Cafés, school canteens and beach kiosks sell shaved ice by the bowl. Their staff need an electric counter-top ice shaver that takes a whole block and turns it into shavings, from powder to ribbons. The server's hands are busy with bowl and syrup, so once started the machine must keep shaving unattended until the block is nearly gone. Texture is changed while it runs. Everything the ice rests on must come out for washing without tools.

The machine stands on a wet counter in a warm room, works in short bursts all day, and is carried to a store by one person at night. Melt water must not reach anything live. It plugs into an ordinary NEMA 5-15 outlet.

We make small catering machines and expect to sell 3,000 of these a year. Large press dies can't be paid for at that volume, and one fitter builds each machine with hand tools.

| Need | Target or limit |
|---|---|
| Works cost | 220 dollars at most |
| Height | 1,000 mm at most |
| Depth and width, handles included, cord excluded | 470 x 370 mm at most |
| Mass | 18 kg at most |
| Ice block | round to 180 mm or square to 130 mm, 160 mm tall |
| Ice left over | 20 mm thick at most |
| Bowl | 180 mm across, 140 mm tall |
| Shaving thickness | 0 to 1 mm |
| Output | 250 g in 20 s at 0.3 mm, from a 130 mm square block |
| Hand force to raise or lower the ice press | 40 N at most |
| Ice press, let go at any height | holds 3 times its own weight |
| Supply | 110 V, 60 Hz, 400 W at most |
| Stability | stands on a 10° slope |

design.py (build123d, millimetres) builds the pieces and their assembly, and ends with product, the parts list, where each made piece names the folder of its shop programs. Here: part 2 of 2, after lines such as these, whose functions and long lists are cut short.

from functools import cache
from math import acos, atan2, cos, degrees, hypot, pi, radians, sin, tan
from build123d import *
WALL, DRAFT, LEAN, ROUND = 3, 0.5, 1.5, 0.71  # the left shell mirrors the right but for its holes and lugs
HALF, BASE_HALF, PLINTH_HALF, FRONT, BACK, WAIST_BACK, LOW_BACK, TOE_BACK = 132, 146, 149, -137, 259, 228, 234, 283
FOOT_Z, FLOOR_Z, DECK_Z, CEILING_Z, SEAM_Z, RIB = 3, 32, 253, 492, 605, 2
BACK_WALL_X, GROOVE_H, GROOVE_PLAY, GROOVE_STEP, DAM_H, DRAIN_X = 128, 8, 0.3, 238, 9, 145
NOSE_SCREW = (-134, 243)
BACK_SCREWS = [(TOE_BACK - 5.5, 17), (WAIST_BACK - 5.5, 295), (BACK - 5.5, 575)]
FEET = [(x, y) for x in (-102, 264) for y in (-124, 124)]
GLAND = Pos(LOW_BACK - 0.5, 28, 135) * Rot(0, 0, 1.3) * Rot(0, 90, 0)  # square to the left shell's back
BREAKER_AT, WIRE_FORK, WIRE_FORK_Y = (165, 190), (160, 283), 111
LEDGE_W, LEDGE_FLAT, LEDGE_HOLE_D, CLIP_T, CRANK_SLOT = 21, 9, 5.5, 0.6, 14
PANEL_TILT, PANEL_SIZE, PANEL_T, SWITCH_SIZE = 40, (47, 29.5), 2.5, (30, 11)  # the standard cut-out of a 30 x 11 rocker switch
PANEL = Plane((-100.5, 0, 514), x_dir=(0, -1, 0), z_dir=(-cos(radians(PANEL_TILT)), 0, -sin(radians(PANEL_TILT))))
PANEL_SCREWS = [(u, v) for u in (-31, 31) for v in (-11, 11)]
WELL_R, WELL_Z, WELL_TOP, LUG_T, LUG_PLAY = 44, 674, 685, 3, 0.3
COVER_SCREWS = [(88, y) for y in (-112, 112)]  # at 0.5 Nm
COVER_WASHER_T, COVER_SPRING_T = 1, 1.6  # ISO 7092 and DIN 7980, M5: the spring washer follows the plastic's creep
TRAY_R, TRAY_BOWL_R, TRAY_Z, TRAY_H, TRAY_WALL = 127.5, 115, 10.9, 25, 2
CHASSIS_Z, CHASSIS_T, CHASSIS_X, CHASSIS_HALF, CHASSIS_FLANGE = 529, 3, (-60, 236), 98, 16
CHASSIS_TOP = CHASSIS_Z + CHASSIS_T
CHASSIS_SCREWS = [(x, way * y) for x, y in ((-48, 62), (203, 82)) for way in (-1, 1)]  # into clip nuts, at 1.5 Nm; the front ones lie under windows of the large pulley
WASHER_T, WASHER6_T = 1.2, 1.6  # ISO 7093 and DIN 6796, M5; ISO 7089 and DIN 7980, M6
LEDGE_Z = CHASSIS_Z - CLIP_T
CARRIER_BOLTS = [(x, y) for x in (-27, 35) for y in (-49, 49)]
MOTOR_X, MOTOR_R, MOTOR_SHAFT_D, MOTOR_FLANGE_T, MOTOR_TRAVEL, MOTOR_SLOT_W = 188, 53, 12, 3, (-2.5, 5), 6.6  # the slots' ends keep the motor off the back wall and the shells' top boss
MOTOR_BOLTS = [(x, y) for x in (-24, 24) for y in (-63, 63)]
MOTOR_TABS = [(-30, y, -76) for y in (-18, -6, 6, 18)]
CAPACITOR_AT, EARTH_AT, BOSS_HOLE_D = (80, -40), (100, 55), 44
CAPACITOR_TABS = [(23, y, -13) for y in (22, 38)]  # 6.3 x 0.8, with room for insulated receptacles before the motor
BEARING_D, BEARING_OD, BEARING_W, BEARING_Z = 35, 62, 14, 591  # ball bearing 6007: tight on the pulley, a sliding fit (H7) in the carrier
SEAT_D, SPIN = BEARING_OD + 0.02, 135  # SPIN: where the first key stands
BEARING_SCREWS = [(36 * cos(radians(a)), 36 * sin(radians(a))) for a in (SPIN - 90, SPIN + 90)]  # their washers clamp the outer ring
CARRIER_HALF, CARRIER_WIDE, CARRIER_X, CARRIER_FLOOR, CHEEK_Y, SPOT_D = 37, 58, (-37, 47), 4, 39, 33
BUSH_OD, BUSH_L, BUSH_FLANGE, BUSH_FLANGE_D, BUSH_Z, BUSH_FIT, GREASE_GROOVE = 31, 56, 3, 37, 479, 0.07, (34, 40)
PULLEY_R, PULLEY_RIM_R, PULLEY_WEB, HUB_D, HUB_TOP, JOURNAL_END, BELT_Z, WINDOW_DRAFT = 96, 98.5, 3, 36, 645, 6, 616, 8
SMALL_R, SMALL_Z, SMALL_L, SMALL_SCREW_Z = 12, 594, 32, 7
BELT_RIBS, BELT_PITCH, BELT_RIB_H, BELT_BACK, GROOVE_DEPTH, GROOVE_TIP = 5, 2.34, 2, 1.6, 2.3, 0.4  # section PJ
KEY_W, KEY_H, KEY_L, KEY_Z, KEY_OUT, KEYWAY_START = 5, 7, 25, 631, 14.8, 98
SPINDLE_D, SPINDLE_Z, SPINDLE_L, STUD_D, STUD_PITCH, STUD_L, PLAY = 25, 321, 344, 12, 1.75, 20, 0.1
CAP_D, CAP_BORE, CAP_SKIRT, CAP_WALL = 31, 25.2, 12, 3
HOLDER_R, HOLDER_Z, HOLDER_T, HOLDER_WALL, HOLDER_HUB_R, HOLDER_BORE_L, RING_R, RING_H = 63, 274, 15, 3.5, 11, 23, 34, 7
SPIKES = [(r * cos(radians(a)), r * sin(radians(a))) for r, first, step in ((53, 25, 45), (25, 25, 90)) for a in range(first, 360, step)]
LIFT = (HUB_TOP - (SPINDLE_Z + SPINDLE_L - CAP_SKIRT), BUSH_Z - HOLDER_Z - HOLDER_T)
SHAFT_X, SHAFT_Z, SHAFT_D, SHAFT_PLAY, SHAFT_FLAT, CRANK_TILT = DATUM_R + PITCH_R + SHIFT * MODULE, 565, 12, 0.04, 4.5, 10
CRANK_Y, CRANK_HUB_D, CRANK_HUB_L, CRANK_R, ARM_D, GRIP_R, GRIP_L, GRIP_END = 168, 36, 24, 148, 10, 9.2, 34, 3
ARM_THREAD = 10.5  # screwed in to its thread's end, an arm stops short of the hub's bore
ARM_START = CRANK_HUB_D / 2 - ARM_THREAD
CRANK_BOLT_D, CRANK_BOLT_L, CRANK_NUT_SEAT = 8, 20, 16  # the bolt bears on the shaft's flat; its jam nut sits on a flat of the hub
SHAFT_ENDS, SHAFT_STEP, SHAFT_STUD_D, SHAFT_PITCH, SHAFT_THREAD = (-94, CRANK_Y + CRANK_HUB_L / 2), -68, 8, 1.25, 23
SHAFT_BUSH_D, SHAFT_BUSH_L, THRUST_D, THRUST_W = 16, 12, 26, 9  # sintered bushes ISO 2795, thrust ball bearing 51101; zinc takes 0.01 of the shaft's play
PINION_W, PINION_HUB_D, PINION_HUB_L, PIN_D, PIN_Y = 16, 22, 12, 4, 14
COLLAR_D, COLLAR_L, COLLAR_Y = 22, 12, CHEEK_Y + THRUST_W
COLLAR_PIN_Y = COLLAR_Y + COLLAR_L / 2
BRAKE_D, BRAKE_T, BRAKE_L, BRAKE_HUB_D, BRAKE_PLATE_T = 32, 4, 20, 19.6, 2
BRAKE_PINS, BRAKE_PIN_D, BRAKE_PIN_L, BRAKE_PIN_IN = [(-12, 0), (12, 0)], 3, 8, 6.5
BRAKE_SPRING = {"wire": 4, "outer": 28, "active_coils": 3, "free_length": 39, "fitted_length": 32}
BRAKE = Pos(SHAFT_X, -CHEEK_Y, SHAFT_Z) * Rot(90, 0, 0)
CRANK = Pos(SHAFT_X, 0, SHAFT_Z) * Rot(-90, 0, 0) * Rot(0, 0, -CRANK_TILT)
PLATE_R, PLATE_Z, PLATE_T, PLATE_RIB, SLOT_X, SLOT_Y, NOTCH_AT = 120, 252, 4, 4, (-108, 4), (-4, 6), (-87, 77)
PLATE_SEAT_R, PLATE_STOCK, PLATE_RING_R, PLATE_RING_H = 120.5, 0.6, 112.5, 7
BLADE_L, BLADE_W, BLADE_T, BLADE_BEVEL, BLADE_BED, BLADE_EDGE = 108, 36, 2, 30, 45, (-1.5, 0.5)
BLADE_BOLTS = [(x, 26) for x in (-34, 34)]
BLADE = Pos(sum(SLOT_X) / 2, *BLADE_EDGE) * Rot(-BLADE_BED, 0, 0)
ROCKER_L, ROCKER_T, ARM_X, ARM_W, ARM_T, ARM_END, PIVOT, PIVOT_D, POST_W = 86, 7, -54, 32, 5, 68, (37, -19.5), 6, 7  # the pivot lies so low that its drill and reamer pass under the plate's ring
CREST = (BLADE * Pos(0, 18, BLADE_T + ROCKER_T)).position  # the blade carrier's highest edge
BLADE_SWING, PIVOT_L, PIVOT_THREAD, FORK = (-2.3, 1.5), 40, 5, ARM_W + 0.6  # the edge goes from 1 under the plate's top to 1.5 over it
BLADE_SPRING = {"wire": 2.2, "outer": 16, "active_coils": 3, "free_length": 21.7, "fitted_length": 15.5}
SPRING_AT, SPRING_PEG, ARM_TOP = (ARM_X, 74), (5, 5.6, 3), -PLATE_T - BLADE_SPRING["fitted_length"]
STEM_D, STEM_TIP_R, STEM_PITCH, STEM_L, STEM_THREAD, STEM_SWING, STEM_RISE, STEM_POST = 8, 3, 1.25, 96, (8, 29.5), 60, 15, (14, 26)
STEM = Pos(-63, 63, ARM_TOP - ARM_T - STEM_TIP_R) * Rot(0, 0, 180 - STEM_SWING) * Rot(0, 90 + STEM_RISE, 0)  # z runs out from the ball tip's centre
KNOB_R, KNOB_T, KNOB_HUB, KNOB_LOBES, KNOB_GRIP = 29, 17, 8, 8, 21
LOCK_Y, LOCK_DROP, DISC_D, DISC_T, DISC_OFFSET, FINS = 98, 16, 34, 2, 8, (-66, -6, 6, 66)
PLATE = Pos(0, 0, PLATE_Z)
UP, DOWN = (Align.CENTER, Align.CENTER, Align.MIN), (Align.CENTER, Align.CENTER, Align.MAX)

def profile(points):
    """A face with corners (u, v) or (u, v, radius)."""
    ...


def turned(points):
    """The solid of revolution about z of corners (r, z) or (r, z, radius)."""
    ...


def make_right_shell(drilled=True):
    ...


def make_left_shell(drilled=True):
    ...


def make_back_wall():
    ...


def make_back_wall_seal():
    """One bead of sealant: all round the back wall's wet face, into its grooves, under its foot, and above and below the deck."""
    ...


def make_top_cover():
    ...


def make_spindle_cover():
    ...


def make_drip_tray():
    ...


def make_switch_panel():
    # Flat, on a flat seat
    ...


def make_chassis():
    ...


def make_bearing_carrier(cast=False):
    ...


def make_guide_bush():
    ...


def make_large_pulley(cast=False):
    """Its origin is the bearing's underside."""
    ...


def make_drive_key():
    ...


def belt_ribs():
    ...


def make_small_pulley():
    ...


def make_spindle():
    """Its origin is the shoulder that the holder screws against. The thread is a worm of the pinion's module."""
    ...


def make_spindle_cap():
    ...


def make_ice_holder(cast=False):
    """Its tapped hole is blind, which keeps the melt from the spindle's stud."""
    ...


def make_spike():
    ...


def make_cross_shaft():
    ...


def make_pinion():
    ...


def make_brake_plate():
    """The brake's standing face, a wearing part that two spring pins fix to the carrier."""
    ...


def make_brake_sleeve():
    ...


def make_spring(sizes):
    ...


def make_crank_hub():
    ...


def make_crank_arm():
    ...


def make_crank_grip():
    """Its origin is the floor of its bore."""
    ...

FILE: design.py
def make_shaving_plate(cast=False):
    t, under, stock, r = PLATE_T, -PLATE_T, PLATE_STOCK * cast, PLATE_RING_R
    with BuildPart() as plate:
        add(turned([(0, stock), (PLATE_R + stock, stock), (PLATE_R + stock, under), (r, under), (r, under - PLATE_RING_H), (r - 3, under - PLATE_RING_H), (r - 3.3, under), (0, under)]))
        with BuildSketch(Plane.XY.offset(under)):
            for angle in (0, 55, -55, -90, -135):
                with Locations(Rot(0, 0, angle) * Pos(62, 0)):
                    Rectangle(100, 3)
        extrude(amount=-PLATE_RIB)
        with Locations((0, -LOCK_Y, under), (0, LOCK_Y, under)):
            Cylinder(6, LOCK_DROP - t, align=DOWN)
        with Locations((*SPRING_AT, under)):
            Cone(*SPRING_PEG, align=DOWN)
        y, z = PIVOT
        with Locations((ARM_X, CREST.Y, CREST.Z + (y - CREST.Y) * sin(radians(BLADE_SWING[1])))):  # stops the blade short of the spikes
            Box(10, 4, t, align=UP)
        for way in (-1, 1):
            with BuildSketch(Plane.YZ.offset(ARM_X + way * FORK / 2)):
                add(profile([(y - 6, under), (y - 6, z - 6, 5.9), (y + 6, z - 6, 5.9), (y + 6, under)]))
            extrude(amount=way * POST_W)
        # The knob's post: its outer face is square to the stem
        near, far = ((STEM * Pos(0, 0, s)).position for s in STEM_POST)
        run, lean = hypot(far.X - near.X, far.Y - near.Y), tan(radians(STEM_RISE))
        with BuildSketch(Plane((near.X, near.Y, 0), x_dir=(far.X - near.X, far.Y - near.Y, 0), z_dir=(far - near).cross(Vector(0, 0, 1)))):
            add(profile([(0, under), (0, far.Z - 8), (run - 8 * lean, far.Z - 8), (run + 8 * lean, far.Z + 8), (run + 8 * lean, under)]))
        extrude(amount=7, both=True)
        with BuildSketch(Plane.YZ.offset(SLOT_X[0])):
            add(profile([(SLOT_Y[0], 1), (SLOT_Y[1], 1), (SLOT_Y[1], -1), (SLOT_Y[1] + t - 1, under), (SLOT_Y[0], under)]))
        extrude(amount=SLOT_X[1] - SLOT_X[0], mode=Mode.SUBTRACT)
        with Locations((NOTCH_AT[0], NOTCH_AT[1] + 8.5)):
            Box(5.8, 20, 2 * t, mode=Mode.SUBTRACT)
        if not cast:
            with Locations((0, -LOCK_Y, -LOCK_DROP), (0, LOCK_Y, -LOCK_DROP)):
                Cylinder(2.5, 10, align=UP, mode=Mode.SUBTRACT)
                Cylinder(2.1, 12, align=UP, mode=Mode.SUBTRACT)
            with Locations((ARM_X, y, z)):
                for d, way in ((PIVOT_D, UP), (PIVOT_THREAD, DOWN)):
                    Cylinder(d / 2, FORK / 2 + POST_W + 1, rotation=(0, 90, 0), align=way, mode=Mode.SUBTRACT)
            with Locations(STEM * Pos(0, 0, STEM_POST[0] - 3)):
                Cylinder(STEM_D / 2, 20, align=UP, mode=Mode.SUBTRACT)
    return plate.part


def blade_plan():
    with BuildSketch() as plan:
        Rectangle(BLADE_L, BLADE_W, align=(Align.CENTER, Align.MIN))
        with Locations(BLADE_BOLTS):
            SlotCenterToCenter(3, 6.6, rotation=90, mode=Mode.SUBTRACT)
    return plan.sketch


def make_blade():
    """The edge lies along x; the bevel faces the ice."""
    with BuildPart() as blade:
        extrude(blade_plan(), amount=BLADE_T)
        with BuildSketch(Plane.YZ):
            Polygon((0, 0), (BLADE_T / tan(radians(BLADE_BEVEL)), BLADE_T), (0, BLADE_T), align=None)
        extrude(amount=BLADE_L, both=True, mode=Mode.SUBTRACT)
    return blade.part


def make_blade_carrier(cast=False):
    """Drawn where it hangs under the plate."""
    (y, z), low = PIVOT, ARM_TOP - ARM_T
    heel = (BLADE * Pos(0, BLADE_W - 1, BLADE_T + ROCKER_T - 1)).position
    with BuildPart() as carrier:
        with Locations(BLADE * Pos(0, 18, BLADE_T)):
            Box(ROCKER_L, BLADE_W - 19, ROCKER_T, align=(Align.CENTER, Align.MIN, Align.MIN))
        with BuildSketch(Plane.YZ.offset(ARM_X)):
            add(profile([(CREST.Y, CREST.Z), (heel.Y, heel.Z), (y - 4, low, 4), (ARM_END, low), (ARM_END, ARM_TOP), (y + 7, ARM_TOP, 2), (y + 5, CREST.Z, 5)]))
        extrude(amount=ARM_W / 2, both=True)
        with Locations((*SPRING_AT, ARM_TOP)):
            Cone(*SPRING_PEG, rotation=(180, 0, 0), align=DOWN)
            Cylinder(BLADE_SPRING["outer"] / 2, ARM_T, align=DOWN)
            Box(BLADE_SPRING["outer"], SPRING_AT[1] - ARM_END, ARM_T, align=(Align.CENTER, Align.MAX, Align.MAX))
        if not cast:
            with Locations((ARM_X, y, z)):
                Cylinder(PIVOT_D / 2, ARM_W, rotation=(0, 90, 0), mode=Mode.SUBTRACT)
            with Locations(BLADE), Locations(BLADE_BOLTS):
                Cylinder(3, BLADE_T + ROCKER_T + 1, align=UP, mode=Mode.SUBTRACT)
    return carrier.part


def make_knob_stem():
    """Its origin is the centre of its ball tip. It is knurled inside the knob."""
    r, tip, start, end = STEM_D / 2, STEM_TIP_R, STEM_THREAD[0], STEM_L - KNOB_HUB + KNOB_GRIP
    with BuildPart() as stem:
        add(turned([(0, 0), (tip, 0), (tip, start - 1), (r, start), (r, end), (0, end)]))
        Sphere(tip)
    return stem.part


def make_knob():
    """Its origin is the middle of its open back."""
    t = KNOB_T
    with BuildPart() as knob:
        with BuildSketch():
            Circle(KNOB_R)
            with PolarLocations(KNOB_R + 17.5, KNOB_LOBES, 180 / KNOB_LOBES):
                Circle(20, mode=Mode.SUBTRACT)
        extrude(amount=t, taper=2)
        add(turned([(0, 0), (KNOB_R + 1, 0), (KNOB_R + 1, 6), (KNOB_R - 5, t - 1, 12), (0, t)]), mode=Mode.INTERSECT)
        add(turned([(7.5, 0), (KNOB_R - 5, 0), (KNOB_R - 5.5, 7, 3), (KNOB_R - 9, t - 4, 4), (7.8, t - 3.5, 1)]), mode=Mode.SUBTRACT)  # cored from behind
        Cone(6.8, 7.5, KNOB_HUB, align=DOWN)
        with Locations((0, 0, -KNOB_HUB)):
            Cylinder(STEM_D / 2, KNOB_GRIP, align=UP, mode=Mode.SUBTRACT)
    return knob.part


def make_locking_disc():
    with BuildPart() as disc:
        with BuildSketch():
            with Locations((DISC_OFFSET, 0)):
                Circle(DISC_D / 2)
            Circle(2.75, mode=Mode.SUBTRACT)
        extrude(amount=DISC_T)
    return disc.part


# Bought parts, drawn simply
def ring(bore, outside, height):
    return turned([(bore / 2, 0), (outside / 2, 0), (outside / 2, height), (bore / 2, height)])


def make_nut(d, flats, height, insert=0):
    with BuildPart() as nut:
        with BuildSketch():
            RegularPolygon(flats / 2, 6, major_radius=False)
            Circle(d / 2, mode=Mode.SUBTRACT)
        extrude(amount=height)
        if insert:
            add(ring(d, 0.9 * flats, height + insert))
    return nut.part

def make_screw(d, length, head, height, kind):
    with BuildPart() as screw:
        Cylinder(d / 2, length, align=DOWN)
        if kind == "hexagon":
            with BuildSketch():
                RegularPolygon(head / 2, 6, major_radius=False)
            extrude(amount=height)
        elif kind == "cup":
            add(turned([(0, 0), (head / 2, 0), (head / 2, 1), (head / 4, height, 4), (0, height)]))
            Box(d + 0.4, d + 0.4, 2.8, align=DOWN)
        elif kind == "wing":
            Cone(head / 2, head / 2 - 1, height / 2, align=UP)
            with BuildSketch(Plane.XZ):
                add(profile([(-3, 1), (3, 1), (13, 6, 3), (11, height, 2), (0, height / 2 - 1), (-11, height, 2), (-13, 6, 3)]))
            extrude(amount=1, both=True)
        elif kind != "set":
            add(turned([(0, 0), (head / 2, 0), (head / 2, height, height * (0.6 if kind == "pan" else 0.1)), (0, height)]))
            with BuildSketch(Plane.XY.offset(height)):
                if kind == "pan":
                    Rectangle(d, d / 5)
                    Rectangle(d / 5, d)
                else:
                    RegularPolygon(0.38 * d, 6, major_radius=False)
            extrude(amount=-height / 2, mode=Mode.SUBTRACT)
    return screw.part


def make_clip(groove, outside, thickness, gap):
    with BuildPart() as clip:
        add(ring(groove, outside, thickness))
        Box(outside, gap, 10, align=(Align.MIN, Align.CENTER, Align.CENTER), mode=Mode.SUBTRACT)
    return clip.part


def make_u_nut():
    """Its origin is its hole, on top of the ledge that it grips."""
    t, bend = CLIP_T, -LEDGE_FLAT
    with BuildPart() as nut:
        with BuildSketch(Plane.YZ):
            add(profile([(7, 0), (7, t), (bend - t, t), (bend - t, -WALL - t), (7, -WALL - t), (7, -WALL), (bend, -WALL), (bend, 0)]))
        extrude(amount=7, both=True)
        with Locations((0, 0, -WALL)):
            Cylinder(3.5, 4.5, align=DOWN)
        Cylinder(2.5, 20, mode=Mode.SUBTRACT)
        Cylinder(3, 2 * WALL, mode=Mode.SUBTRACT)
    return nut.part


def make_pivot_screw():
    with BuildPart() as screw:
        add(make_screw(PIVOT_D - 0.04, PIVOT_L, 10, 4.5, "socket"))
        Cylinder(PIVOT_THREAD / 2, PIVOT_L + 9.5, align=DOWN)
    return screw.part


def make_collar():
    with BuildPart() as collar:
        add(ring(SHAFT_D, COLLAR_D, COLLAR_L))
        with Locations((0, 0, COLLAR_L / 2)):
            Cylinder(PIN_D / 2, COLLAR_D + 2, rotation=(0, 90, 0), mode=Mode.SUBTRACT)
    return collar.part


def make_motor():
    """Its origin is the flange's underside."""
    r = MOTOR_R
    with BuildPart() as motor:
        add(turned([(0, -62), (r, -62, 8), (r, 46, 12), (18, 48), (16, 58), (MOTOR_SHAFT_D / 2, 58), (MOTOR_SHAFT_D / 2, 20), (0, 20)]))
        with BuildSketch():
            RectangleRounded(72, 146, 10)
            with Locations(MOTOR_BOLTS):
                Circle(3.3, mode=Mode.SUBTRACT)
        extrude(amount=MOTOR_FLANGE_T)
        with Locations((MOTOR_TABS[0][0], 0, -62)):
            Box(14, 50, 6, align=DOWN)
        with Locations(MOTOR_TABS):
            Box(0.8, 6.3, 8, align=UP)
    return motor.part


def make_motor_shaft():
    with BuildPart() as shaft:
        with Locations((0, 0, 20)):
            Cylinder(MOTOR_SHAFT_D / 2 - 0.01, SMALL_Z + SMALL_L - CHASSIS_TOP - 20, align=UP)
        with Locations((MOTOR_SHAFT_D / 2 + 1, 0, 60)):
            Box(4, 12, 50, align=UP, mode=Mode.SUBTRACT)
    return shaft.part


def make_belt():
    small, big = SMALL_R - BELT_RIB_H, PULLEY_R
    a = acos((big - small) / MOTOR_X)
    tip = GROOVE_TIP / 2 + (GROOVE_DEPTH - BELT_RIB_H) * tan(radians(20))
    foot = tip + BELT_RIB_H * tan(radians(20))
    ribs = [(n - big, z + dz) for z in belt_ribs() for n, dz in ((-BELT_RIB_H, -foot), (0, -tip), (0, tip), (-BELT_RIB_H, foot))]
    back, edge = -big - BELT_RIB_H - BELT_BACK, BELT_RIBS * BELT_PITCH / 2
    with BuildPart() as belt:
        with BuildLine() as path:
            on_big = [(big * cos(a), way * big * sin(a)) for way in (-1, 1)]
            on_small = [(MOTOR_X + small * cos(a), way * small * sin(a)) for way in (-1, 1)]
            RadiusArc((-big, 0), on_big[0], -big)
            Line(on_big[0], on_small[0])
            ThreePointArc(on_small[0], (MOTOR_X + small, 0), on_small[1])
            Line(on_small[1], on_big[1])
            RadiusArc(on_big[1], (-big, 0), -big)
        with BuildSketch(Plane.XZ):
            add(profile([(back, -edge), (back + BELT_BACK, -edge), *ribs, (back + BELT_BACK, edge), (back, edge)]))
        sweep(path=path.line)
    return belt.part


def make_switch():
    w, h = SWITCH_SIZE
    with BuildPart() as switch:
        Box(w + 4, h + 4, 2, align=UP)
        Box(w - 0.1, h - 0.1, 20, align=DOWN)
        with BuildSketch(Plane.XZ):
            Polygon((-w / 2 - 0.5, -PANEL_T), (-w / 2 + 0.1, -9), (w / 2 - 0.1, -9), (w / 2 + 0.5, -PANEL_T), align=None)
        extrude(amount=4, both=True)
        with Locations((0, 0, 2)):
            Box(w - 3, h - 3, 9, align=DOWN, mode=Mode.SUBTRACT)
        with Locations((-6, 0, -20), (6, 0, -20)):
            Box(0.8, 6.3, 8, align=DOWN)
    return switch.part


def make_switch_rocker():
    with BuildPart() as rocker:
        with BuildSketch(Plane.XZ):
            add(profile([(-12.5, -1), (12.5, -1), (12, 3), (0, 4.5), (-10.5, 8.5, 1)]))
        extrude(amount=SWITCH_SIZE[1] / 2 - 1.55, both=True)
    return rocker.part


def make_capacitor():
    """Its origin is the hole of its lug; it hangs under the chassis."""
    with BuildPart() as capacitor:
        Box(14, 16, 2.5, align=DOWN)
        Cylinder(2.25, 6, mode=Mode.SUBTRACT)
        with Locations((0, 30, 0)):
            Box(38, 48, 26, align=DOWN)
        with Locations(CAPACITOR_TABS):
            Box(8, 6.3, 0.8)
    return capacitor.part


def make_breaker():
    with BuildPart() as breaker:
        Box(29, 15, 32, align=DOWN)
        Cylinder(5, 10, align=UP)
        Cylinder(3, 15, align=UP)
        with Locations((-8, 0, -32), (8, 0, -32)):
            Box(0.8, 6.3, 9, align=DOWN)
    return breaker.part


def make_gland():
    with BuildPart() as gland:
        add(turned([(4, -8), (8, -8), (8, 0), (7.6, 3.5), (7.6, 5.5), (10.6, 5.5), (10.6, 19), (7.6, 25), (4, 25)]))
        add(make_nut(15, 19, 3.5))
    return gland.part


def make_plug():
    """NEMA 5-15P."""
    with BuildPart() as plug:
        Box(34, 26, 24, align=UP)
        fillet(plug.edges().filter_by(Axis.X), 6)
        with Locations((25, -6.35, 15), (25, 6.35, 15)):
            Box(16, 1.5, 6.35)
        with Locations((26, 0, 4)):
            Cylinder(2.4, 21, rotation=(0, 90, 0))
    return plug.part


if __name__ == "__main__":
    spin, flip = Rot(0, 0, SPIN), Rot(180, 0, 0)
    nut4, nut6 = make_nut(4, 7, 3.2, 1.8), make_nut(6, 10, 5.2, 1.8)
    screw4, screw5, bolt6 = make_screw(4, 12, 7, 4, "socket"), make_screw(5, 16, 9.5, 3.7, "pan"), make_screw(6, 16, 10, 4, "hexagon")
    washer5, washer6, spike, arm, grip = ring(5.3, 15, WASHER_T), ring(6.4, 12, WASHER6_T), make_spike(), make_crank_arm(), make_crank_grip()
    seams = [Pos(x, 0, z) for x, z in (NOSE_SCREW, *BACK_SCREWS)]
    motor_at, arms = Pos(MOTOR_X, 0, CHASSIS_TOP), [CRANK * Pos(0, 0, CRANK_Y) * Rot(0, a, 0) for a in (-90, 90)]
    locks = [Pos(0, way * LOCK_Y, PLATE_Z - LOCK_DROP - DISC_T) * Rot(0, 0, 90 * way) for way in (-1, 1)]
    panel_top, keys = Location(PANEL) * Pos(0, 0, PANEL_T), [Rot(0, 0, a) * spin * Pos(0, 0, KEY_Z) for a in (0, 180)]
    breaker_at = Pos(BREAKER_AT[0], BASE_HALF - WALL, BREAKER_AT[1]) * Rot(-90, 0, 0)
    brake_at = CRANK * Rot(0, 180, 0) * Pos(0, 0, CHEEK_Y + BRAKE_PLATE_T)
    brake_end = brake_at * Pos(0, 0, BRAKE_T + BRAKE_SPRING["fitted_length"])
    assembly = Compound(children=[
        make_right_shell(),  # Right shell-1
        make_left_shell(),  # Left shell-1
        *[at * Rot(90, 0, 0) * Pos(0, 0, WALL) * screw4 for at in seams],  # Shell screw
        *[at * Rot(-90, 0, 0) * Pos(0, 0, WALL) * nut4 for at in seams],  # Shell nut
        *[Pos(x, y, FOOT_Z + 0.2) * turned([(0, 0), (10, 0), (8.4, -3), (0, -3)]) for x, y in FEET],  # Foot
        Location(Plane.YZ.offset(BACK_WALL_X)) * make_back_wall(),  # Back wall-1
        make_back_wall_seal(),  # Back wall seal-1
        make_top_cover(),  # Top cover-1
        *[Pos(x, y, SEAM_Z + WALL) * ring(5.3, 9, COVER_WASHER_T) for x, y in COVER_SCREWS],  # Cover washer
        *[Pos(x, y, SEAM_Z + WALL + COVER_WASHER_T) * ring(5.1, 8.8, COVER_SPRING_T) for x, y in COVER_SCREWS],  # Cover spring washer
        *[Pos(x, y, SEAM_Z + WALL + COVER_WASHER_T + COVER_SPRING_T) * screw5 for x, y in COVER_SCREWS],  # Cover screw
        *[Pos(x, y, SEAM_Z - CLIP_T) * Rot(0, 0, 180 * (y < 0)) * make_u_nut() for x, y in COVER_SCREWS],  # Cover nut
        Pos(0, 0, WELL_Z) * make_spindle_cover(),  # Spindle cover-1
        Pos(0, 0, TRAY_Z) * Rot(0, 0, -16) * make_drip_tray(),  # Drip tray-1
        Location(PANEL) * make_switch_panel(),  # Switch panel-1
        *[panel_top * Pos(u, v) * make_screw(2.9, 9.5, 5.5, 2.4, "pan") for u, v in PANEL_SCREWS],  # Panel screw
        panel_top * make_switch(),  # Switch-1
        panel_top * make_switch_rocker(),  # Switch rocker-1
        Pos(0, 0, CHASSIS_Z) * make_chassis(),  # Chassis-1
        *[Pos(x, y, CHASSIS_TOP + WASHER_T) * make_screw(5, 16, 8, 3.5, "hexagon") for x, y in CHASSIS_SCREWS],  # Chassis screw
        *[Pos(x, y, CHASSIS_TOP) * ring(5.3, 11, WASHER_T) for x, y in CHASSIS_SCREWS],  # Chassis washer
        *[Pos(x, y, LEDGE_Z) * Rot(0, 0, 180 * (y < 0)) * make_u_nut() for x, y in CHASSIS_SCREWS],  # Chassis nut
        Pos(0, 0, CHASSIS_TOP) * make_bearing_carrier(),  # Bearing carrier-1
        *[Pos(x, y, CHASSIS_TOP + CARRIER_FLOOR) * bolt6 for x, y in CARRIER_BOLTS],  # Carrier bolt
        *[Pos(x, y, CHASSIS_Z) * flip * nut6 for x, y in CARRIER_BOLTS],  # Carrier nut
        Pos(0, 0, BUSH_Z) * make_guide_bush(),  # Guide bush-1
        Pos(0, 0, BEARING_Z) * ring(44.1, BEARING_OD, BEARING_W),  # Bearing outer ring-1
        Pos(0, 0, BEARING_Z) * ring(BEARING_D, 44, BEARING_W),  # Bearing inner ring-1
        *[Pos(x, y, BEARING_Z + BEARING_W) * washer5 for x, y in BEARING_SCREWS],  # Bearing washer
        *[Pos(x, y, BEARING_Z + BEARING_W + WASHER_T) * make_screw(5, 10, 9.5, 3.7, "pan") for x, y in BEARING_SCREWS],  # Bearing screw
        Pos(0, 0, BEARING_Z - 1.5) * make_clip(33.02, 41, 1.5, 5),  # Circlip-1
        Pos(0, 0, BEARING_Z) * spin * make_large_pulley(),  # Large pulley-1
        *[at * Pos(KEY_OUT - KEY_H / 2, 0, 0) * make_drive_key() for at in keys],  # Drive key
        *[at * Pos(HUB_D / 2, 0, 0) * Rot(0, 90, 0) * make_screw(3, 8, 5.5, 3, "socket") for at in keys],  # Key screw
        motor_at * make_motor(),  # Motor-1
        motor_at * make_motor_shaft(),  # Motor shaft-1
        *[motor_at * Pos(x, y, -CHASSIS_T) * flip * make_screw(6, 16, 14.2, 3.6, "cup") for x, y in MOTOR_BOLTS],  # Motor bolt
        *[motor_at * Pos(x, y, MOTOR_FLANGE_T) * washer6 for x, y in MOTOR_BOLTS],  # Motor washer
        *[motor_at * Pos(x, y, MOTOR_FLANGE_T + WASHER6_T) * nut6 for x, y in MOTOR_BOLTS],  # Motor nut
        Pos(MOTOR_X, 0, SMALL_Z) * make_small_pulley(),  # Small pulley-1
        Pos(MOTOR_X + MOTOR_SHAFT_D / 2 + 5, 0, SMALL_Z + SMALL_SCREW_Z) * Rot(0, 90, 0) * make_screw(5, 6, 0, 0, "set"),  # Pulley set screw-1
        Pos(0, 0, BELT_Z) * make_belt(),  # Belt-1
        Pos(0, 0, SPINDLE_Z) * spin * make_spindle(),  # Spindle-1
        Pos(0, 0, SPINDLE_Z + SPINDLE_L) * make_spindle_cap(),  # Spindle cap-1
        Pos(0, 0, SPINDLE_Z + SPINDLE_L + CAP_WALL) * make_screw(6, 12, 10.5, 3.3, "socket"),  # Cap screw-1
        Pos(0, 0, HOLDER_Z) * make_ice_holder(),  # Ice holder-1
        *[Pos(x, y, HOLDER_Z) * spike for x, y in SPIKES],  # Spike
        CRANK * make_cross_shaft(),  # Cross shaft-1
        CRANK * make_pinion(),  # Pinion-1
        CRANK * Pos(-PINION_HUB_D / 2, 0, PIN_Y) * Rot(0, 90, 0) * ring(2.4, PIN_D + 0.04, PINION_HUB_D),  # Pinion pin-1
        *[CRANK * Rot(0, a, 0) * Pos(0, 0, CHEEK_Y - SHAFT_BUSH_L - 0.2) * ring(SHAFT_D, SHAFT_BUSH_D + 0.04, SHAFT_BUSH_L) for a in (0, 180)],  # Shaft bush
        CRANK * Pos(0, 0, CHEEK_Y) * ring(13, THRUST_D, THRUST_W / 2),  # Thrust housing ring-1
        CRANK * Pos(0, 0, CHEEK_Y + THRUST_W / 2) * ring(SHAFT_D, THRUST_D, THRUST_W / 2),  # Thrust shaft ring-1
        CRANK * Pos(0, 0, COLLAR_Y) * make_collar(),  # Collar-1
        CRANK * Pos(-COLLAR_D / 2, 0, COLLAR_PIN_Y) * Rot(0, 90, 0) * ring(2.4, PIN_D + 0.04, COLLAR_D),  # Collar pin-1
        *[BRAKE * Pos(x, y, -BRAKE_PIN_IN) * ring(1.8, BRAKE_PIN_D + 0.04, BRAKE_PIN_L) for x, y in BRAKE_PINS],  # Brake pin
        BRAKE * make_brake_plate(),  # Brake plate-1
        brake_at * make_brake_sleeve(),  # Brake sleeve-1
        brake_at * Pos(0, 0, BRAKE_T) * make_spring(BRAKE_SPRING),  # Brake spring-1
        brake_end * ring(9, 28, 3),  # Brake washer-1
        brake_end * Pos(0, 0, 3) * make_nut(SHAFT_STUD_D, 13, 6.8, 2.4),  # Brake nut-1
        CRANK * Pos(0, 0, CRANK_Y) * make_crank_hub(),  # Crank hub-1
        CRANK * Pos(0, -SHAFT_FLAT - CRANK_BOLT_L, CRANK_Y) * Rot(90, 0, 0) * make_screw(CRANK_BOLT_D, CRANK_BOLT_L, 13, 5.3, "hexagon"),  # Crank bolt-1
        CRANK * Pos(0, -CRANK_NUT_SEAT, CRANK_Y) * Rot(90, 0, 0) * make_nut(CRANK_BOLT_D, 13, 4),  # Crank jam nut-1
        *[at * Pos(0, 0, ARM_START) * arm for at in arms],  # Crank arm
        *[at * Pos(0, 0, CRANK_R - GRIP_END) * grip for at in arms],  # Crank grip
        PLATE * make_shaving_plate(),  # Shaving plate-1
        PLATE * make_blade_carrier(),  # Blade carrier-1
        PLATE * BLADE * make_blade(),  # Blade-1
        *[PLATE * BLADE * Pos(x, y) * flip * washer6 for x, y in BLADE_BOLTS],  # Blade washer
        *[PLATE * BLADE * Pos(x, y, -WASHER6_T) * flip * ring(6.1, 9.9, WASHER6_T) for x, y in BLADE_BOLTS],  # Blade lock washer
        *[PLATE * BLADE * Pos(x, y, -2 * WASHER6_T) * flip * make_screw(6, 12, 10, 4, "hexagon") for x, y in BLADE_BOLTS],  # Blade bolt
        PLATE * Pos(ARM_X - FORK / 2 + PIVOT_L, *PIVOT) * Rot(0, 90, 0) * make_pivot_screw(),  # Pivot screw-1
        PLATE * Pos(*SPRING_AT, ARM_TOP) * make_spring(BLADE_SPRING),  # Blade spring-1
        PLATE * STEM * make_knob_stem(),  # Knob stem-1
        PLATE * STEM * Pos(0, 0, STEM_L) * make_knob(),  # Knob-1
        *[at * make_locking_disc() for at in locks],  # Locking disc
        *[at * flip * make_screw(5, 10, 10, 12, "wing") for at in locks],  # Wing screw
        Pos(*CAPACITOR_AT, CHASSIS_Z) * make_capacitor(),  # Capacitor-1
        Pos(*CAPACITOR_AT, CHASSIS_TOP) * screw4,  # Capacitor screw-1
        Pos(*CAPACITOR_AT, CHASSIS_Z - 2.5) * flip * nut4,  # Capacitor nut-1
        Pos(*EARTH_AT, CHASSIS_TOP) * screw4,  # Earth stud-1
        Pos(*EARTH_AT, CHASSIS_Z) * flip * ring(4.3, 8, 0.5),  # Earth lock washer-1

        Pos(*EARTH_AT, CHASSIS_Z - 0.5) * flip * make_nut(4, 7, 3.2),  # Earth nut-1
        breaker_at * make_breaker(),  # Overload breaker-1
        breaker_at * Pos(0, 0, WALL) * make_nut(10, 16, 5),  # Breaker nut-1
        GLAND * make_gland(),  # Cable gland-1
        GLAND * Pos(0, 0, -WALL) * flip * make_nut(16, 22, 5),  # Gland nut-1
        Pos(360, 190, 0.2) * Rot(0, 0, 90) * make_plug(),  # Mains plug-1
    ])

    CREAM, STEEL, STAINLESS = "#e6dfc6 plastic", "free-cutting steel 11SMnPb30", "stainless steel 304"
    made = {
        "Right shell": ("ABS V0", CREAM), "Left shell": ("ABS V0", CREAM), "Top cover": ("ABS V0", CREAM),
        "Spindle cover": ("PC", "#241d1b plastic"), "Drip tray": ("PP", "#9a9288 plastic"), "Switch panel": ("ABS V0", "#a4a4a6 plastic"),
        "Back wall": ("ABS V0", CREAM), "Chassis": ("galvanised steel DX51D", "zinc steel"),
        "Bearing carrier": ("aluminium A380", "aluminium"), "Guide bush": ("phosphor bronze", "bronze"),
        "Large pulley": ("aluminium A380", "aluminium"), "Drive key": ("phosphor bronze", "bronze"), "Small pulley": (STEEL, "blackened steel"),
        "Spindle": ("alloy steel 42CrMo4", "blackened steel"), "Spindle cap": ("aluminium 6061-T6", "aluminium"), "Ice holder": ("aluminium A380", "aluminium"),
        "Spike": (STAINLESS, "stainless steel"), "Cross shaft": ("steel C45", "zinc steel"), "Pinion": ("phosphor bronze", "bronze"),
        "Brake plate": ("stainless steel 420", "stainless steel"),
        "Brake sleeve": ("bakelite", "black plastic"), "Brake spring": ("spring steel", "steel"), "Crank hub": (STEEL, "chrome"),
        "Crank arm": (STEEL, "chrome"), "Crank grip": ("TPE", "#b92a4e plastic"), "Shaving plate": (STAINLESS, "stainless steel"),
        "Blade carrier": (STAINLESS, "stainless steel"), "Blade": ("stainless steel 420", "stainless steel"), "Blade spring": (STAINLESS, "stainless steel"),
        "Knob stem": ("stainless steel 420", "chrome"), "Knob": ("PA6", "black plastic"), "Locking disc": (STAINLESS, "stainless steel")}
    # Pulley set screw, key, bearing, cap and pivot screws and the crank arms go in with thread-locker
    standard = {
        "Shell screw": "ISO4762 M4x12", "Shell nut": "ISO10511 M4", "Foot": "FOOT 20x3", "Cover screw": "ISO7045 M5x16",
        "Panel screw": "TAPPING 2.9x9.5", "Chassis screw": "ISO4017 M5x16", "Carrier bolt": "ISO4017 M6x16",
        "Carrier nut": "ISO7040 M6", "Key screw": "ISO4762 M3x8", "Motor washer": "ISO7089 M6", "Motor nut": "ISO7040 M6",
        "Pulley set screw": "ISO4026 M5x6", "Cap screw": "ISO7380 M6x12", "Bearing screw": "ISO7045 M5x10", "Brake nut": "ISO7040 M8",
        "Crank bolt": "ISO4017 M8x20", "Crank jam nut": "ISO4035 M8", "Blade washer": "ISO7089 M6", "Blade bolt": "ISO4017 M6x12",
        "Capacitor screw": "ISO4762 M4x12", "Capacitor nut": "ISO10511 M4", "Earth stud": "ISO4762 M4x12",
        "Earth nut": "ISO4032 M4", "Breaker nut": "ISO4035 M10x0.75", "Cable gland": "GLAND M16"}
    pieces = {name: {"folder": name.lower().replace(" ", "_"), "material": material, "finish": finish} for name, (material, finish) in made.items()}
    pieces |= {name: {"bought": size} for name, size in standard.items()}
    motor, bearing = "capacitor induction motor 110 V 60 Hz 180 W 1720 rpm with thermal protector", "ball bearing 6007-2RS 35x62x14"
    switch, thrust, washer = "snap-in rocker switch 30x11 125 V 16 A", "thrust ball bearing 51101 12x26x9", "large washer ISO 7093 M5"

    def thread(male, d, pitch, start, end):
        return {"threads": [{"male": male, "d": d, "pitch": pitch, "from": start, "to": end}]}

    pieces |= {
        "Motor": {"bought": motor, "finish": "zinc steel", "grams": 4800}, "Motor shaft": {"bought": motor, "finish": "steel"},
        "Bearing outer ring": {"bought": bearing, "finish": "steel"}, "Bearing inner ring": {"bought": bearing, "finish": "steel"},
        "Switch": {"bought": switch, "finish": "black plastic", "material": "PA6"}, "Switch rocker": {"bought": switch, "finish": "black plastic", "material": "PA6"},
        "Belt": {"bought": "ribbed belt 5 PJ 762", "finish": "black rubber", "material": "rubber"},
        "Back wall seal": {"bought": "neutral-cure food-grade silicone sealant NSF 51, from the cartridge", "finish": CREAM, "material": "silicone"},
        "Circlip": {"bought": "circlip DIN 471 35x1.5", "finish": "blackened steel", "material": "spring steel", "flexible": True},
        "Earth lock washer": {"bought": "toothed lock washer DIN 6797 A 4.3", "finish": "zinc steel", "material": "spring steel"},
        "Pinion pin": {"bought": "spring pin ISO 8752 4x22", "finish": "blackened steel", "material": "spring steel"},
        "Collar pin": {"bought": "spring pin ISO 8752 4x22", "finish": "blackened steel", "material": "spring steel"},
        "Collar": {"bought": "pinned shaft collar DIN 705 B 12", "finish": "zinc steel"},
        "Brake pin": {"bought": "spring pin ISO 8752 3x8", "finish": "blackened steel", "material": "spring steel"},
        "Brake washer": {"bought": "extra large washer ISO 7094 M8", "finish": "zinc steel"},
        "Chassis washer": {"bought": "conical spring washer DIN 6796 M5", "finish": "zinc steel", "material": "spring steel"},
        "Cover washer": {"bought": "small washer ISO 7092 M5", "finish": "zinc steel"},
        "Cover spring washer": {"bought": "spring lock washer DIN 7980 M5", "finish": "zinc steel", "material": "spring steel"},
        "Blade lock washer": {"bought": "stainless spring lock washer DIN 7980 M6", "finish": "stainless steel", "material": "stainless spring steel 301"},
        "Bearing washer": {"bought": washer, "finish": "zinc steel"},
        "Thrust housing ring": {"bought": thrust, "finish": "steel"}, "Thrust shaft ring": {"bought": thrust, "finish": "steel"},
        "Shaft bush": {"bought": "oil-filled sintered bronze bush ISO 2795 12x16x12", "finish": "bronze", "material": "sintered bronze"},
        "Cover nut": {"bought": "spring clip U-nut M5 for 3 mm panels", "finish": "zinc steel", "material": "spring steel", **thread(False, 5, 0.8, [0, 0, -WALL], [0, 0, -WALL - 4.5])},
        "Motor bolt": {"bought": "carriage bolt ISO 8678 M6x16", "finish": "zinc steel", **thread(True, 6, 1, [0, 0, -4], [0, 0, -16])},
        "Pivot screw": {"bought": "stainless shoulder screw ISO 7379 6x40 M5", **thread(True, PIVOT_THREAD, 0.8, [0, 0, -PIVOT_L], [0, 0, -PIVOT_L - 9.5])},
        "Wing screw": {"bought": "stainless wing screw DIN 316 M5x10", "finish": "stainless steel", **thread(True, 5, 0.8, [0, 0, 0], [0, 0, -10])},
        "Capacitor": {"bought": "motor run capacitor CBB61 25 uF 250 V AC", "finish": "black plastic", "grams": 60},
        "Overload breaker": {"bought": "thermal overload circuit breaker 125 V 5 A", "finish": "black plastic", "grams": 25, **thread(True, 10, 0.75, [0, 0, 0], [0, 0, 10])},
        "Gland nut": {"bought": "gland lock nut M16x1.5", "finish": "black plastic", "material": "PA6", **thread(False, 16, 1.5, [0, 0, 0], [0, 0, 5])},
        "Mains plug": {"bought": "NEMA 5-15P plug 125 V 15 A on a three-core cord", "finish": "black plastic", "grams": 45}}
    pieces["Chassis nut"] = pieces["Cover nut"]
    for name in ("Blade bolt", "Blade washer", "Pivot screw"):
        pieces[name] |= {"material": STAINLESS, "finish": "stainless steel"}
    pieces["Spindle"] |= thread(True, STUD_D, STUD_PITCH, [0, 0, -4], [0, 0, -STUD_L])
    pieces["Cross shaft"] |= thread(True, SHAFT_STUD_D, SHAFT_PITCH, [0, 0, SHAFT_ENDS[0]], [0, 0, SHAFT_ENDS[0] + SHAFT_THREAD])
    pieces["Ice holder"] |= thread(False, STUD_D, STUD_PITCH, [0, 0, SPINDLE_Z - HOLDER_Z], [0, 0, SPINDLE_Z - HOLDER_Z - HOLDER_BORE_L])
    pieces["Crank arm"] |= thread(True, ARM_D, 1.5, [0, 0, 0], [0, 0, ARM_THREAD])
    pieces["Crank hub"]["threads"] = [thread(False, ARM_D, 1.5, [way * CRANK_HUB_D / 2, 0, 0], [way * SHAFT_D / 2, 0, 0])["threads"][0] for way in (-1, 1)]
    pieces["Knob stem"] |= thread(True, STEM_D, STEM_PITCH, *([0, 0, s] for s in STEM_THREAD))
    pieces["Shaving plate"] |= thread(False, STEM_D, STEM_PITCH, *((STEM * Pos(0, 0, s)).position for s in STEM_POST))
    pieces["Shaving plate"]["threads"] += thread(False, PIVOT_THREAD, 0.8, *([ARM_X - FORK / 2 - s, *PIVOT] for s in (0, POST_W)))["threads"]

    def copies(name, *numbers):
        return [f"{name}-{n}" for n in (range(1, numbers[0] + 1) if len(numbers) == 1 else numbers)]

    def put(names, way=None, travel=30):
        return {"put": [names] if isinstance(names, str) else names} | ({"from": way, "travel": travel} if way else {})

    def fit_out(way):
        """A shell gets the clip nuts for chassis and cover."""
        n = (3 + way) // 2
        return put([*copies("Chassis nut", n, n + 2), f"Cover nut-{n}"], [0, -way, 0])

    def forked(y):
        return [(WIRE_FORK[0], WIRE_FORK_Y + y, WIRE_FORK[1] + z) for z in (-15, 0, 15)]

    def cable(d, colour, *points):
        ways = [(Vector(points[min(k + 1, len(points) - 1)]) - Vector(points[max(k - 1, 0)])).normalized() for k in range(len(points))]
        return {"d": d, "finish": f"{colour} plastic", "through": [["frame", Vector(p), way] for p, way in zip(points, ways)]}

    def along(place):
        return (place * Pos(0, 0, 1)).position - place.position

    above, below, left, right, rear, front = [0, 0, 1], [0, 0, -1], [0, 1, 0], [0, -1, 0], [1, 0, 0], [-1, 0, 0]
    stem_out, bed_down, crank_up, pin_way = along(PLATE * STEM), -along(BLADE), along(CRANK * Rot(90, 0, 0)), along(CRANK * Rot(0, 90, 0))
    knob_turns = [360 * (along_stem - STEM_POST[1]) / STEM_PITCH for along_stem in (STEM_THREAD[0] - 0.5, STEM_THREAD[1])]  # from off its thread to the thread's end
    cord_out, cord_at, split_at = ((GLAND * Pos(0, 0, z)).position for z in (26, 0, -25))
    spindle = ["Spindle-1", "Spindle cap-1", "Cap screw-1", "Ice holder-1", *copies("Spike", len(SPIKES))]
    tab_c1, tab_c2, tab_line, tab_neutral = ((motor_at * Pos(x, y, z + 2)).position for x, y, z in MOTOR_TABS)
    capacitor_1, capacitor_2 = (Vector(*CAPACITOR_AT, CHASSIS_Z) + (x + 2, y, z) for x, y, z in CAPACITOR_TABS)
    switch_in, switch_out = ((panel_top * Pos(u, 0, -26)).position for u in (-6, 6))
    breaker_in, breaker_out = ((breaker_at * Pos(u, 0, -39)).position for u in (8, -8))
    product = {
        "name": "Block ice shaver", "yearly": 3000, "pieces": pieces,
        "bodies": {
            "frame": ["Right shell-1"],
            "rotor": ["Motor shaft-1", "Small pulley-1", "Pulley set screw-1"],
            "pulley": ["Large pulley-1", "Bearing inner ring-1", "Circlip-1", *copies("Drive key", 2), *copies("Key screw", 2)],
            "spindle": spindle,
            "crank": ["Cross shaft-1", "Pinion-1", "Pinion pin-1", "Thrust shaft ring-1", "Collar-1", "Collar pin-1", "Brake sleeve-1", "Brake spring-1", "Brake washer-1",
                      "Brake nut-1", "Crank hub-1", "Crank bolt-1", "Crank jam nut-1", *copies("Crank arm", 2), *copies("Crank grip", 2)],
            "blade": ["Blade carrier-1", "Blade-1", *copies("Blade washer", 2), *copies("Blade lock washer", 2), *copies("Blade bolt", 2)],
            "knob": ["Knob stem-1", "Knob-1"], "rocker": ["Switch rocker-1"], "tray": ["Drip tray-1"]},
        "joins": [
            ["Foot-1", "Right shell-1", "glue"], ["Foot-2", "Left shell-1", "glue"], ["Foot-3", "Right shell-1", "glue"], ["Foot-4", "Left shell-1", "glue"],
            ["Cover nut-1", "Right shell-1", "clamp"], ["Cover nut-2", "Left shell-1", "clamp"],
            *[[nut, shell, "clamp"] for nut, shell in zip(copies("Chassis nut", 4), 2 * ["Right shell-1", "Left shell-1"])],
            *[["Back wall seal-1", name, "glue"] for name in ("Back wall-1", "Right shell-1", "Left shell-1")],
            ["Switch-1", "Switch panel-1", "snap"], ["Spindle cover-1", "Top cover-1", "snap"],
            ["Guide bush-1", "Bearing carrier-1", "press"], ["Bearing inner ring-1", "Large pulley-1", "press"],
            *[[name, "Bearing carrier-1", "press"] for name in copies("Shaft bush", 2) + copies("Brake pin", 2)], *[[pin, "Brake plate-1", "press"] for pin in copies("Brake pin", 2)],
            ["Pinion pin-1", "Pinion-1", "press"], ["Collar pin-1", "Collar-1", "press"], ["Knob-1", "Knob stem-1", "overmould"],
            *[[spike, "Ice holder-1", "press"] for spike in copies("Spike", len(SPIKES))], *[[f"Crank grip-{n}", f"Crank arm-{n}", "press"] for n in (1, 2)]],
        "joints": [
            {"name": "motor", "type": "hinge", "on": "frame", "moves": "rotor", "at": [MOTOR_X, 0, BELT_Z], "axis": below},
            {"name": "spin", "type": "hinge", "on": "frame", "moves": "pulley", "at": [0, 0, BELT_Z], "axis": below},
            # The brake holds the spindle through the pinion, not directly
            {"name": "lift", "type": "slide", "on": "pulley", "moves": "spindle", "at": [0, 0, KEY_Z], "axis": above, "range": LIFT, "holds_by": ["Brake sleeve-1", "Brake plate-1"]},
            {"name": "crank", "type": "hinge", "on": "frame", "moves": "crank", "at": [SHAFT_X, 0, SHAFT_Z], "axis": left, "holds_by": ["Brake sleeve-1", "Brake plate-1"]},
            # Screwed in, the knob stops at the end of its thread; screwed out, it leaves the blade carrier on its stop and frees the plate
            {"name": "knob", "type": "screw", "on": "frame", "moves": "knob", "at": (PLATE * STEM).position, "axis": -stem_out, "pitch": STEM_PITCH, "range": knob_turns, "comes_out": True},
            {"name": "blade", "type": "hinge", "on": "frame", "moves": "blade", "at": [ARM_X, PIVOT[0], PLATE_Z + PIVOT[1]], "axis": front, "range": BLADE_SWING},
            # The tray only hangs by its rim in the floor's hole, where it is free to turn
            {"name": "tray", "type": "hinge", "on": "frame", "moves": "tray", "at": [0, 0, FLOOR_Z], "axis": above, "lifts_off": True},
            {"name": "switch", "type": "hinge", "on": "frame", "moves": "rocker", "at": panel_top.position, "axis": -PANEL.y_dir, "range": [0, 22], "holds_by": ["Switch rocker-1", "Switch-1"]}],
        "stops": [
            {"joint": "lift", "at": LIFT[0], "between": ["Spindle cap-1", "Large pulley-1"]}, {"joint": "lift", "at": LIFT[1], "between": ["Ice holder-1", "Guide bush-1"]},
            {"joint": "blade", "at": BLADE_SWING[1], "between": ["Blade carrier-1", "Shaving plate-1"]}],
        "couples": [{"follows": "spin", "drive": "motor", "between": ["Large pulley-1", "Small pulley-1"], "belt": "Belt-1"}],
        "followers": [
            {"joint": "crank", "between": ["Pinion-1", "Spindle-1"], "pushed": True},
            {"joint": "blade", "between": ["Blade carrier-1", "Knob stem-1"], "toward": 1}],
        "springs": [{"copy": "Blade spring-1", "from": ["frame", [*SPRING_AT, PLATE_Z - PLATE_T]], "to": ["blade", [*SPRING_AT, PLATE_Z + ARM_TOP]]}],
        "cables": [  # the cord is 1.8 m long, and its cores end in insulated receptacles and an earth ring lug
            cable(8, "black", (360, 174, 12), (358, 145, 6), (338, 80, 40), (290, 31, 125), cord_out, cord_at, split_at),
            cable(2.6, "black", split_at, (188, 45, 145), (175, 80, 186), breaker_in),
            cable(2.6, "black", breaker_out, (158, 80, 200), *forked(3), (146, 62, 400), (146, 62, 470), (125, 62, 506), (60, 62, 508), (-25, 40, 506), (-66, 22, 516), switch_in),
            cable(2.6, "red", switch_out, (-66, -22, 516), (-25, -40, 506), (60, -62, 508), (125, -62, 506), (146, -58, 470), (152, -30, 432), (158, 4, 438), tab_line),
            # Neutral and earth have a loop over the fork, so that they reach the drive while it is held over the shells; the earth comes taut last
            cable(2.6, "white", split_at, (196, 40, 160), (185, 85, 220), *forked(6), (172, 95, 335), (180, 20, 325), (180, -60, 330), (180, -85, 360), (178, -55, 390), (168, 5, 400), (158, 18, 430), tab_neutral),
            cable(2.6, "green", split_at, (192, 46, 155), (188, 92, 220), *forked(9), (185, 105, 335), (200, 20, 320), (200, -45, 325), (200, -70, 350), (198, -45, 375), (180, 30, 380), (150, 48, 410),
                  (144, 52, 470), (126, 54, 512), (EARTH_AT[0] + 3, EARTH_AT[1], CHASSIS_Z - 2)),
            cable(2.6, "yellow", capacitor_1, capacitor_1 + (15, 0, 0), (133, -30, 512), (140, -42, 490), (143, -38, 450), (156, -20, 442), tab_c1),
            cable(2.6, "blue", capacitor_2, capacitor_2 + (15, 0, 0), (129, 12, 514), (137, 32, 503), (141, 34, 460), (152, 4, 446), tab_c2)],
        "order": [
            {"group": "pulley", "steps": [put("Large pulley-1"), put(["Bearing inner ring-1", "Bearing outer ring-1"], below), put("Circlip-1", below, 10)]},
            {"group": "holder", "steps": [put("Ice holder-1"), put(copies("Spike", len(SPIKES)), below, 15)]},
            {"group": "drive", "steps": [
                put("Bearing carrier-1"), put("Guide bush-1", below, 60), put("Shaft bush-1", left), put("Shaft bush-2", right),
                put("Brake plate-1", right), put(copies("Brake pin", 2), right), put("Chassis-1", below, 80),
                put(copies("Carrier bolt", 4), above), put(copies("Carrier nut", 4), below),
                put("Capacitor-1", below), put(["Capacitor screw-1", "Earth stud-1"], above), put("Earth lock washer-1", below), put(["Capacitor nut-1", "Earth nut-1"], below),
                put("@pulley", above), *[{"put": [f"Bearing washer-{n + 1}"], "path": [[x / 2, y / 2, 0], [0, 0, 60]]} for n, (x, y) in enumerate(BEARING_SCREWS)],
                put(copies("Bearing screw", 2), above), put("Spindle-1", above, 350), put(copies("Drive key", 2), above, 60),
                *[put(f"Key screw-{n + 1}", along(at * Rot(0, 90, 0)), 15) for n, at in enumerate(keys)], put("Spindle cap-1", above), put("Cap screw-1", above),
                put("Pinion-1", rear, 240), put("Cross shaft-1", left, 200), put("Pinion pin-1", pin_way, 35),
                put(["Thrust housing ring-1", "Thrust shaft ring-1"], left, 150), put("Collar-1", left, 150), put("Collar pin-1", pin_way, 35),
                put("Brake sleeve-1", right, 70), put("Brake spring-1", right, 70), put("Brake washer-1", right), put("Brake nut-1", right),
                put(["Motor-1", "Motor shaft-1"], above, 100), put(copies("Motor bolt", 4), below), put(copies("Motor washer", 4), above), put(copies("Motor nut", 4), above),
                put("Small pulley-1", above, 40), put("Pulley set screw-1", rear, 10),
                {"put": ["Belt-1"], "in_place": "wound"}]},  # an endless belt, rolled on with the motor slid forward
            {"group": "rocker", "steps": [put("Blade carrier-1"), put("Blade-1", bed_down), *[put(copies(name, 2), bed_down) for name in ("Blade washer", "Blade lock washer", "Blade bolt")]]},
            {"group": "cutter", "steps": [put("Shaving plate-1"), put("Blade spring-1", below), put("@rocker", below, 45), put("Pivot screw-1", rear, 55)]},
            {"group": "left side", "steps": [
                put("Left shell-1"), fit_out(1), put("Overload breaker-1", right, 20), put("Breaker nut-1", left, 20),
                put("Cable gland-1", along(GLAND)), put("Gland nut-1", -along(GLAND), 15)]},
            {"group": "panel", "steps": [put("Switch panel-1"), put(["Switch-1", "Switch rocker-1"], PANEL.z_dir, 35)]},
            {"group": "crank", "steps": [put("Crank hub-1"), *[put(f"{name}-{n + 1}", along(at), 40) for n, at in enumerate(arms) for name in ("Crank arm", "Crank grip")]]},
            {"group": "crank bolt", "steps": [put("Crank bolt-1"), put("Crank jam nut-1", -crank_up, 20)]},
            {"group": "knob", "steps": [put("Knob stem-1"), put("Knob-1", stem_out)]},  # the knob is moulded onto the stem, not pushed on
            # The shells are closed empty. The drive is wired and then lowered onto the clip nuts; the switch is wired before its panel is screwed on
            put("Right shell-1"), fit_out(-1), put("Back wall-1", left, 160), put("@left side", left, 200),
            put(copies("Shell nut", 4), left, 150), put(copies("Shell screw", 4), right, 150),
            {"put": ["Back wall seal-1"], "in_place": "poured"},  # gunned in and smoothed through the two front openings
            {"put": ["@cutter"], "path": [[0, 0, 65], [-290, 0, 0]]}, put(copies("Locking disc", 2), below), put(copies("Wing screw", 2), below),
            {"put": ["@holder"], "path": [[0, 0, 20], [-260, 0, 0]]},  # it stands on a packing until the spindle's stud is screwed into it
            put("@drive", above, 320), put(copies("Chassis washer", 4), above, 20), put(copies("Chassis screw", 4), above, 20),
            put("@panel", PANEL.z_dir, 35), put(copies("Panel screw", 4), PANEL.z_dir, 15), put("@crank", left), put("@crank bolt", crank_up, 20), put("@knob", stem_out, 90),
            put("Top cover-1", above, 80), *[put(copies(name, 2), above, 70) for name in ("Cover washer", "Cover spring washer", "Cover screw")],
            put("Spindle cover-1", above, 20) | {"turn": {"at": [0, 0, WELL_Z], "axis": above, "angle": 30}},
            put(copies("Foot", 4), below, 10),
            {"put": ["Drip tray-1"], "path": [[0, 0, 60], [-290, 0, 0]]},
            put("Mains plug-1", above)],  # it comes on its cord, which goes through the gland before the shells close
        "show": [
            {"move": {"lift": 100}, "seconds": 2, "steady": True}, {"move": {"knob": -240, "switch": 22}, "seconds": 0.6},
            {"move": {"motor": 48 * 360, "lift": 63}, "seconds": 3.5, "steady": True}],
        "carries": [{"on": ["Shaving plate-1"], "newtons": 300}],  # the block, pressed down from the crank
        # A steady cut takes 4 Nm at most, a good half of the motor's rating; the load of 8 Nm is a snag, which it pulls through for moments
        "spec": {"volts": 110, "watts": 350, "size": [None, None, 900], "work": [{"drive": "motor", "by": "motor", "out": "spin", "newtons": 4000, "rated": 1000}],
                 "loads": [{"joint": "spin", "newton_metres": 8}]}}
